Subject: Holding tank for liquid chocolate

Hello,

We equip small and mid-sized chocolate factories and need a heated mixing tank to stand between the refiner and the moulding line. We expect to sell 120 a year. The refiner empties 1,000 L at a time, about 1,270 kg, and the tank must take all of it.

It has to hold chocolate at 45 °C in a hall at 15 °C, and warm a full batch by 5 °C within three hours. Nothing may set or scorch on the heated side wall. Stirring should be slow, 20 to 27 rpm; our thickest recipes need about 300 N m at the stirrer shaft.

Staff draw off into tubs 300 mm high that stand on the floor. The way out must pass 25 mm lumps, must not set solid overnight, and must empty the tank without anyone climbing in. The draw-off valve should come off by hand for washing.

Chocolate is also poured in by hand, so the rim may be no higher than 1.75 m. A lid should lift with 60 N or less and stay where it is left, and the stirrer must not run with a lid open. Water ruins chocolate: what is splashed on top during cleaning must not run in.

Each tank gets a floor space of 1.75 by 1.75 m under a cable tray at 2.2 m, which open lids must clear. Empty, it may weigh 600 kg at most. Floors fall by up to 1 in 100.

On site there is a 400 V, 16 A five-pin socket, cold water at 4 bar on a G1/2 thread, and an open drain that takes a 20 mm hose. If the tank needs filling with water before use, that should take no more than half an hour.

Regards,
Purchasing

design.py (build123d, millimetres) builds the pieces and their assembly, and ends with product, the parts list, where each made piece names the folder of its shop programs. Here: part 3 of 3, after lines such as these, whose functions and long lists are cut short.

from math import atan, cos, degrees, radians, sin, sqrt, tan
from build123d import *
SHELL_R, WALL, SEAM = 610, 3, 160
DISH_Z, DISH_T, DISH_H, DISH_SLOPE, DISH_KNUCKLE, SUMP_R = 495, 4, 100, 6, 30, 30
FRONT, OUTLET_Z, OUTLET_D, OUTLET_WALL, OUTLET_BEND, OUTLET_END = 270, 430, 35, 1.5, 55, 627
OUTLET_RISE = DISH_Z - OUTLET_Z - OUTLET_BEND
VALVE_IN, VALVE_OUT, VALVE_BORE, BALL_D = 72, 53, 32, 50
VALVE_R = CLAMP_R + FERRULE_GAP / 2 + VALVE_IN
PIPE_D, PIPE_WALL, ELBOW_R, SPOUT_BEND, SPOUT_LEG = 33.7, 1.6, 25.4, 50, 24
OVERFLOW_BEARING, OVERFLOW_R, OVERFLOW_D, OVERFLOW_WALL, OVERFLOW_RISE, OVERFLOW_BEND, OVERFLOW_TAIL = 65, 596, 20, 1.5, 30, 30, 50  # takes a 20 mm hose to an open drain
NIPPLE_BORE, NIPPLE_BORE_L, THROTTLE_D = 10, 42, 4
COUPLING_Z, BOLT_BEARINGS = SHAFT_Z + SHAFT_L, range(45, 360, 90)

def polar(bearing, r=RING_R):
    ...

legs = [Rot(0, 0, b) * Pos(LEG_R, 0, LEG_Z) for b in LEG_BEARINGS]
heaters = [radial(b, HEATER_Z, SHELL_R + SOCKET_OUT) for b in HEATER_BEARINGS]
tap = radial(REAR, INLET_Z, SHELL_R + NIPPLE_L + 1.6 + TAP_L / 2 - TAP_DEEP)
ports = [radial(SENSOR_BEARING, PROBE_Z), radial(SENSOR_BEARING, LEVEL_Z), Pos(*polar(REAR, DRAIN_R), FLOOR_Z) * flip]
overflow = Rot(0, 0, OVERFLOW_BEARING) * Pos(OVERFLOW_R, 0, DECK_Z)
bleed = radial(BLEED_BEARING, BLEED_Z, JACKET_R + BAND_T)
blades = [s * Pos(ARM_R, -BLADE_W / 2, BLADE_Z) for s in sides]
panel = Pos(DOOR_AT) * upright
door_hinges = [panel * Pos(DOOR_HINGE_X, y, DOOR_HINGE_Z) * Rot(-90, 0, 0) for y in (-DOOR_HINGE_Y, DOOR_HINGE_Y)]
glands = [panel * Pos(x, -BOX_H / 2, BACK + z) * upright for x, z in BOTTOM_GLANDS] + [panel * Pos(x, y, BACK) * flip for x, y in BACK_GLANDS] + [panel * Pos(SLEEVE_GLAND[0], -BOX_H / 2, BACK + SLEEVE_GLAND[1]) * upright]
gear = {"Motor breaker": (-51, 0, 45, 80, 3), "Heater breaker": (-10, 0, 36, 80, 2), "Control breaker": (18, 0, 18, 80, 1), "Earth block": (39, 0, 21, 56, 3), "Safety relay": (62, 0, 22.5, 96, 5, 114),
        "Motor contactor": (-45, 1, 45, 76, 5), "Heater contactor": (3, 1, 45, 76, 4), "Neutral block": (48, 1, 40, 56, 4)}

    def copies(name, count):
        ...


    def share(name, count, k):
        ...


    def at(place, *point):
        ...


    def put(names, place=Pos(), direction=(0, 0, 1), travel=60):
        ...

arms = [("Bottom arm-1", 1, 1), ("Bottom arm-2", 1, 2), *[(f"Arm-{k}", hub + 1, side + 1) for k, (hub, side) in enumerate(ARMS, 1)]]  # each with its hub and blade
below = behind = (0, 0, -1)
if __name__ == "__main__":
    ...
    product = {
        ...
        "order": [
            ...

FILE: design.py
            {"group": "ring", "steps": [{"put": ["Top ring-1"]}, put(copies("Bridge post", 4)), put("Gauge socket-1"), put("Overflow-1"), put("Rim band-1", direction=below)]}, put("@ring"),
            put(copies("Floor web", 4), direction=below), put("Floor-1", direction=below),  # the webs are welded while the sides are still open

            {"put": ["Front shell-1"], "path": [[*polar(FRONT, 25), 0], [*polar(SEAM + 90, 700), 0]]}, put("Rear shell-1", Rot(0, 0, SEAM), (0, -1, 0), 700),
            *[step for k, p in enumerate(legs, 1) for step in (
                {"group": f"leg {k}", "steps": [{"put": [f"Leg-{k}"]}, put(f"Sole-{k}", p, (-1, 0, 0)), put(f"Leg back-{k}", p, (-1, 0, 0))]},
                put(f"@leg {k}", direction=below))],
            put("Outlet collar-1", panel), put("Ferrule-1", panel), put("Nipple-1", tap), *[put(f"Port socket-{k}", p) for k, p in enumerate(ports, 1)], *[put(f"Heater socket-{k}", p) for k, p in enumerate(heaters, 1)],
            put("Pipe collar-1", direction=(-1, 0, 0)),
            {"group": "riser", "steps": [{"put": ["Side pipe-1"]}, put("Elbow-1"), put("Pipe neck-1", direction=below), put("Elbow-2", direction=below)]}, put("@riser", direction=(-1, 0, 0)),
            put("Bracket-1", direction=(-1, 0, 0)),
            {"group": "box", "steps": [{"put": ["Control box-1"]}, put("Keeper-1", panel), put("Earth stud-1", panel, travel=160), put(copies("Door hinge pin", 2), direction=(-1, 0, 0))]},
            put("@box", direction=(-1, 0, 0)),  # keeper and hinge pins are set from the door, clamped on its gasket for the purpose
            *[step for k in range(1, 5) for step in (
                {"group": f"foot {k}", "steps": [{"put": [f"Foot-{k}", f"Foot pad-{k}"]}, put(f"Foot nut-{k}")]}, put(f"@foot {k}", direction=below))],
            {"group": "gate", "steps": [
                {"put": ["Agitator shaft-1"]}, *[put(hub, travel=950) for hub in copies("Hub", 4)], *[put(arm, blades[blade - 1], (1, 0, 0)) for arm, _, blade in arms],
                *[put(f"Wall blade-{k}", p, (1, 0, 0)) for k, p in enumerate(blades, 1)], put("Coupling-1"), put("Bush-1", direction=below),
                *[put(names, p, (0, -1, 0)) for k, p in enumerate(blades, 1) for names in (f"Scraper-{k}", f"Clamp bar-{k}", share("Scraper bolt", 4, k))],
                *[put(share("Scraper nut", 4, k), p, (0, 1, 0), 20) for k, p in enumerate(blades, 1)]]},
            put("@gate", travel=1100), put("Mouth seal-1"),
            {"group": "output", "steps": [{"put": ["Drive shaft-1"]}, put("Drive flange-1", direction=below)]},
            {"group": "drive", "steps": [
                {"put": ["Bridge-1"]}, put(copies("Bridge beam", 2), direction=below), put(copies("Cleat", 4)), put(copies("Hinge block", 6)), put(copies("Clip stud", 2)), put("Pedestal-1"),
                put("Shaft seal-1"), put("@output", direction=below, travel=200), put("Slinger-1", travel=180), put("Key-1", direction=(1, 0, 0)), put(["Gear motor-1", "Gear motor shaft-1"], travel=150),
                put("End washer-1"), put("End lock washer-1"), put("End bolt-1"),
                *[{"put": [f"{name}-{k}"], "path": [[0, 0, -drop], [*polar(b, 120), 0]]} for k, b in enumerate(BOLT_BEARINGS, 1) for name, drop in (("Drive lock washer", 3), ("Drive bolt", 31))]]},
            put("@drive", travel=100), put(copies("Bridge lock washer", 4)), put(copies("Bridge bolt", 4)),
            *[{"put": copies(name, 4), "path": [[0, 0, lift], [0, -150, 0], [0, 0, -70], [0, -230, 0], [0, 0, 300]]} for name, lift in (("Coupling lock washer", 3), ("Coupling bolt", 30.5))],
            *[step for k in (1, 2) for step in (
                {"group": f"lid {k}", "steps": [
                    {"put": [f"Lid-{k}"]}, put(share("Hinge pad", 3, k), direction=below), put(share("Handle stud", 2, k) + share("Knob stud", 2, k)),
                    put([f"Handle-{k}", f"Handle grip-{k}"]), put(share("Handle nut", 2, k)), put(share("Lid knob", 2, k))]},
                put(f"@lid {k}"), put([f"Lid switch-{k}", f"Lid switch leaf-{k}"]))],
            *[put([f"Hinge fixed leaf-{k}", f"Hinge lid leaf-{k}", f"Hinge pin-{k}"]) for k in range(1, 5)],
            put(copies("Hinge screw", 24)),  # these screws and the hood's take thread lock, which is not listed
            put(copies("Cable clip", 2)), put(copies("Clip nut", 2)),
            put("Gauge gasket-1"), put(["Gauge-1", "Gauge face-1", "Gauge display-1"], travel=130), put("Sealing washer-1", bleed), put("Bleed screw-1", bleed),
            *[put(names, p, travel=210) for k, (p, name) in enumerate(zip(ports, ("Probe-1", "Level switch-1", "Drain plug-1")), 1) for names in (f"Port gasket-{k}", name)],
            *[put(names, p, travel=440) for k, p in enumerate(heaters, 1) for names in (f"Heater gasket-{k}", [f"Heater-{k}", f"Heater cap-{k}"])],
            put("Water valve gasket-1", tap), put(["Water valve body-1", "Water valve lever-1"], tap),
            {"group": "tap", "steps": [{"put": ["Valve body-1", "Valve lever-1"]}, put("Spout-1", panel)]},
            put("Clamp gasket-1", panel), put("@tap", panel), put("Clamp top-1"), put("Clamp bottom-1", direction=below),
            put("Sleeve left-1", direction=(-1, 0, 0)), put("Sleeve right-1", direction=(1, 0, 0)),
            put(copies("Rail", 2), panel, travel=160), put(copies("Rail screw", 4), panel, behind, 20), put(copies("Rail nut", 4), panel, travel=160),
            *[put(name, panel, travel=160) for name in ("Earth lug-1", "Earth lock washer-1", "Earth nut-1")],
            *[step for k, p in enumerate(glands, 1) for step in (put(f"Gland-{k}", p, travel=20), put(f"Gland nut-{k}", p, behind, 20))],
            put([f"{name}-1" for name in gear], panel, travel=160), put("Cable tie-1", panel, travel=80),
            {"group": "panel", "steps": [
                {"put": ["Door-1"]}, put("Earth stud-2", panel, behind), put(copies("Door hinge barrel", 2), panel, behind), put("Door gasket-1", panel, behind),
                put(copies("Stiffener", 2), panel, behind), put(copies("Door screw", 4), panel), *[put(name, panel, behind) for name in ("Earth lug-2", "Earth lock washer-2", "Earth nut-2")],
                put(["Latch-1", "Latch handle-1"], panel), put(["Controller-1", "Controller display-1"], panel, travel=90), put("Controller clamp-1", panel, behind, 90),
                put(["Main switch-1", "Main switch knob-1"], panel), put("Main switch block-1", panel, behind),
                put(["Lamp-1", "Green lens-1"], panel), put(["Lamp-2", "Red lens-1"], panel), *[put([f"Selector-{k}", f"Selector knob-{k}"], panel) for k in (1, 2, 3)],
                put(["Latch nut-1", *copies("Lamp nut", 2), *copies("Selector nut", 3)], panel, behind), put("Latch tongue-1", panel, behind), put("Cable tie-2", panel, behind)]},
            {**put("@panel", travel=30), "turn": {"at": at(door_hinges[0], 0, 0, 0), "axis": [0, 0, -1], "angle": 120}},  # hung open and unlatched, swung shut and then latched; the latch is left shut here
            {"group": "cover", "steps": [{"put": ["Hood-1"]}, put("Hood end-1", direction=(1, 0, 0)), put("Hood end-2", direction=(-1, 0, 0))]}, put("@cover", travel=240),
            put(["Hood screw-1", "Hood screw-2"], panel, travel=15), put(["Hood screw-3", "Hood screw-4"], panel, behind, 15), put("Mains plug-1")],
        "show": [{"move": {"main switch": 90, "power selector": 45, "heat selector": 45}, "seconds": 0.5}, {"light": True, "seconds": 0.2},
                 {"move": {"stir selector": -45}, "seconds": 0.3}, {"move": {"stir selector": 45}, "seconds": 0.3},
                 {"move": {"agitator": 144, "valve": 90}, "seconds": 1, "steady": True}, {"move": {"agitator": 288}, "seconds": 1, "steady": True}, {"move": {"agitator": 432, "valve": 0}, "seconds": 1, "steady": True},
                 {"move": {"stir selector": 0}, "seconds": 0.2}, {"move": {"front lid": 100}, "seconds": 1.2}, {"move": {"front lid": 0}, "seconds": 0.8}],
        "carries": [{"on": ["Dish-1"], "newtons": 12500}],
        "spec": {
            "volts": 400, "watts": 6960, "hot": {"Heater-1": 110, "Heater-2": 110},
            "work": [{"drive": "agitator", "by": "motor", "out": "agitator", "travel": 360, "newtons": 300000, "rated": 420000}],
            "loads": [{"joint": "agitator", "newton_metres": 420}, {"in": "Front shell-1", "bar": 0.2}],
            "mates": [["Water valve body-1", "G1/2"]],
            "flows": [{"of": "chocolate", "bar": 0.13, "in": [0, 0, DISH_Z - OUTLET_RISE], "out": [0, -VALVE_R - VALVE_OUT - SPOUT_LEG - SPOUT_BEND, OUTLET_Z - SPOUT_BEND - SPOUT_LEG + 10], "open": {"valve": 90}, "shut": {"valve": 0}, "bore": 30},
                      {"of": "water", "bar": 0.2, "in": at(tap, 0, 0, 16), "out": at(overflow, 2 * OVERFLOW_BEND, 0, OVERFLOW_RISE - OVERFLOW_TAIL + 10), "open": {"water valve": 90}, "shut": {"water valve": 0}, "bore": THROTTLE_D}]},
    }
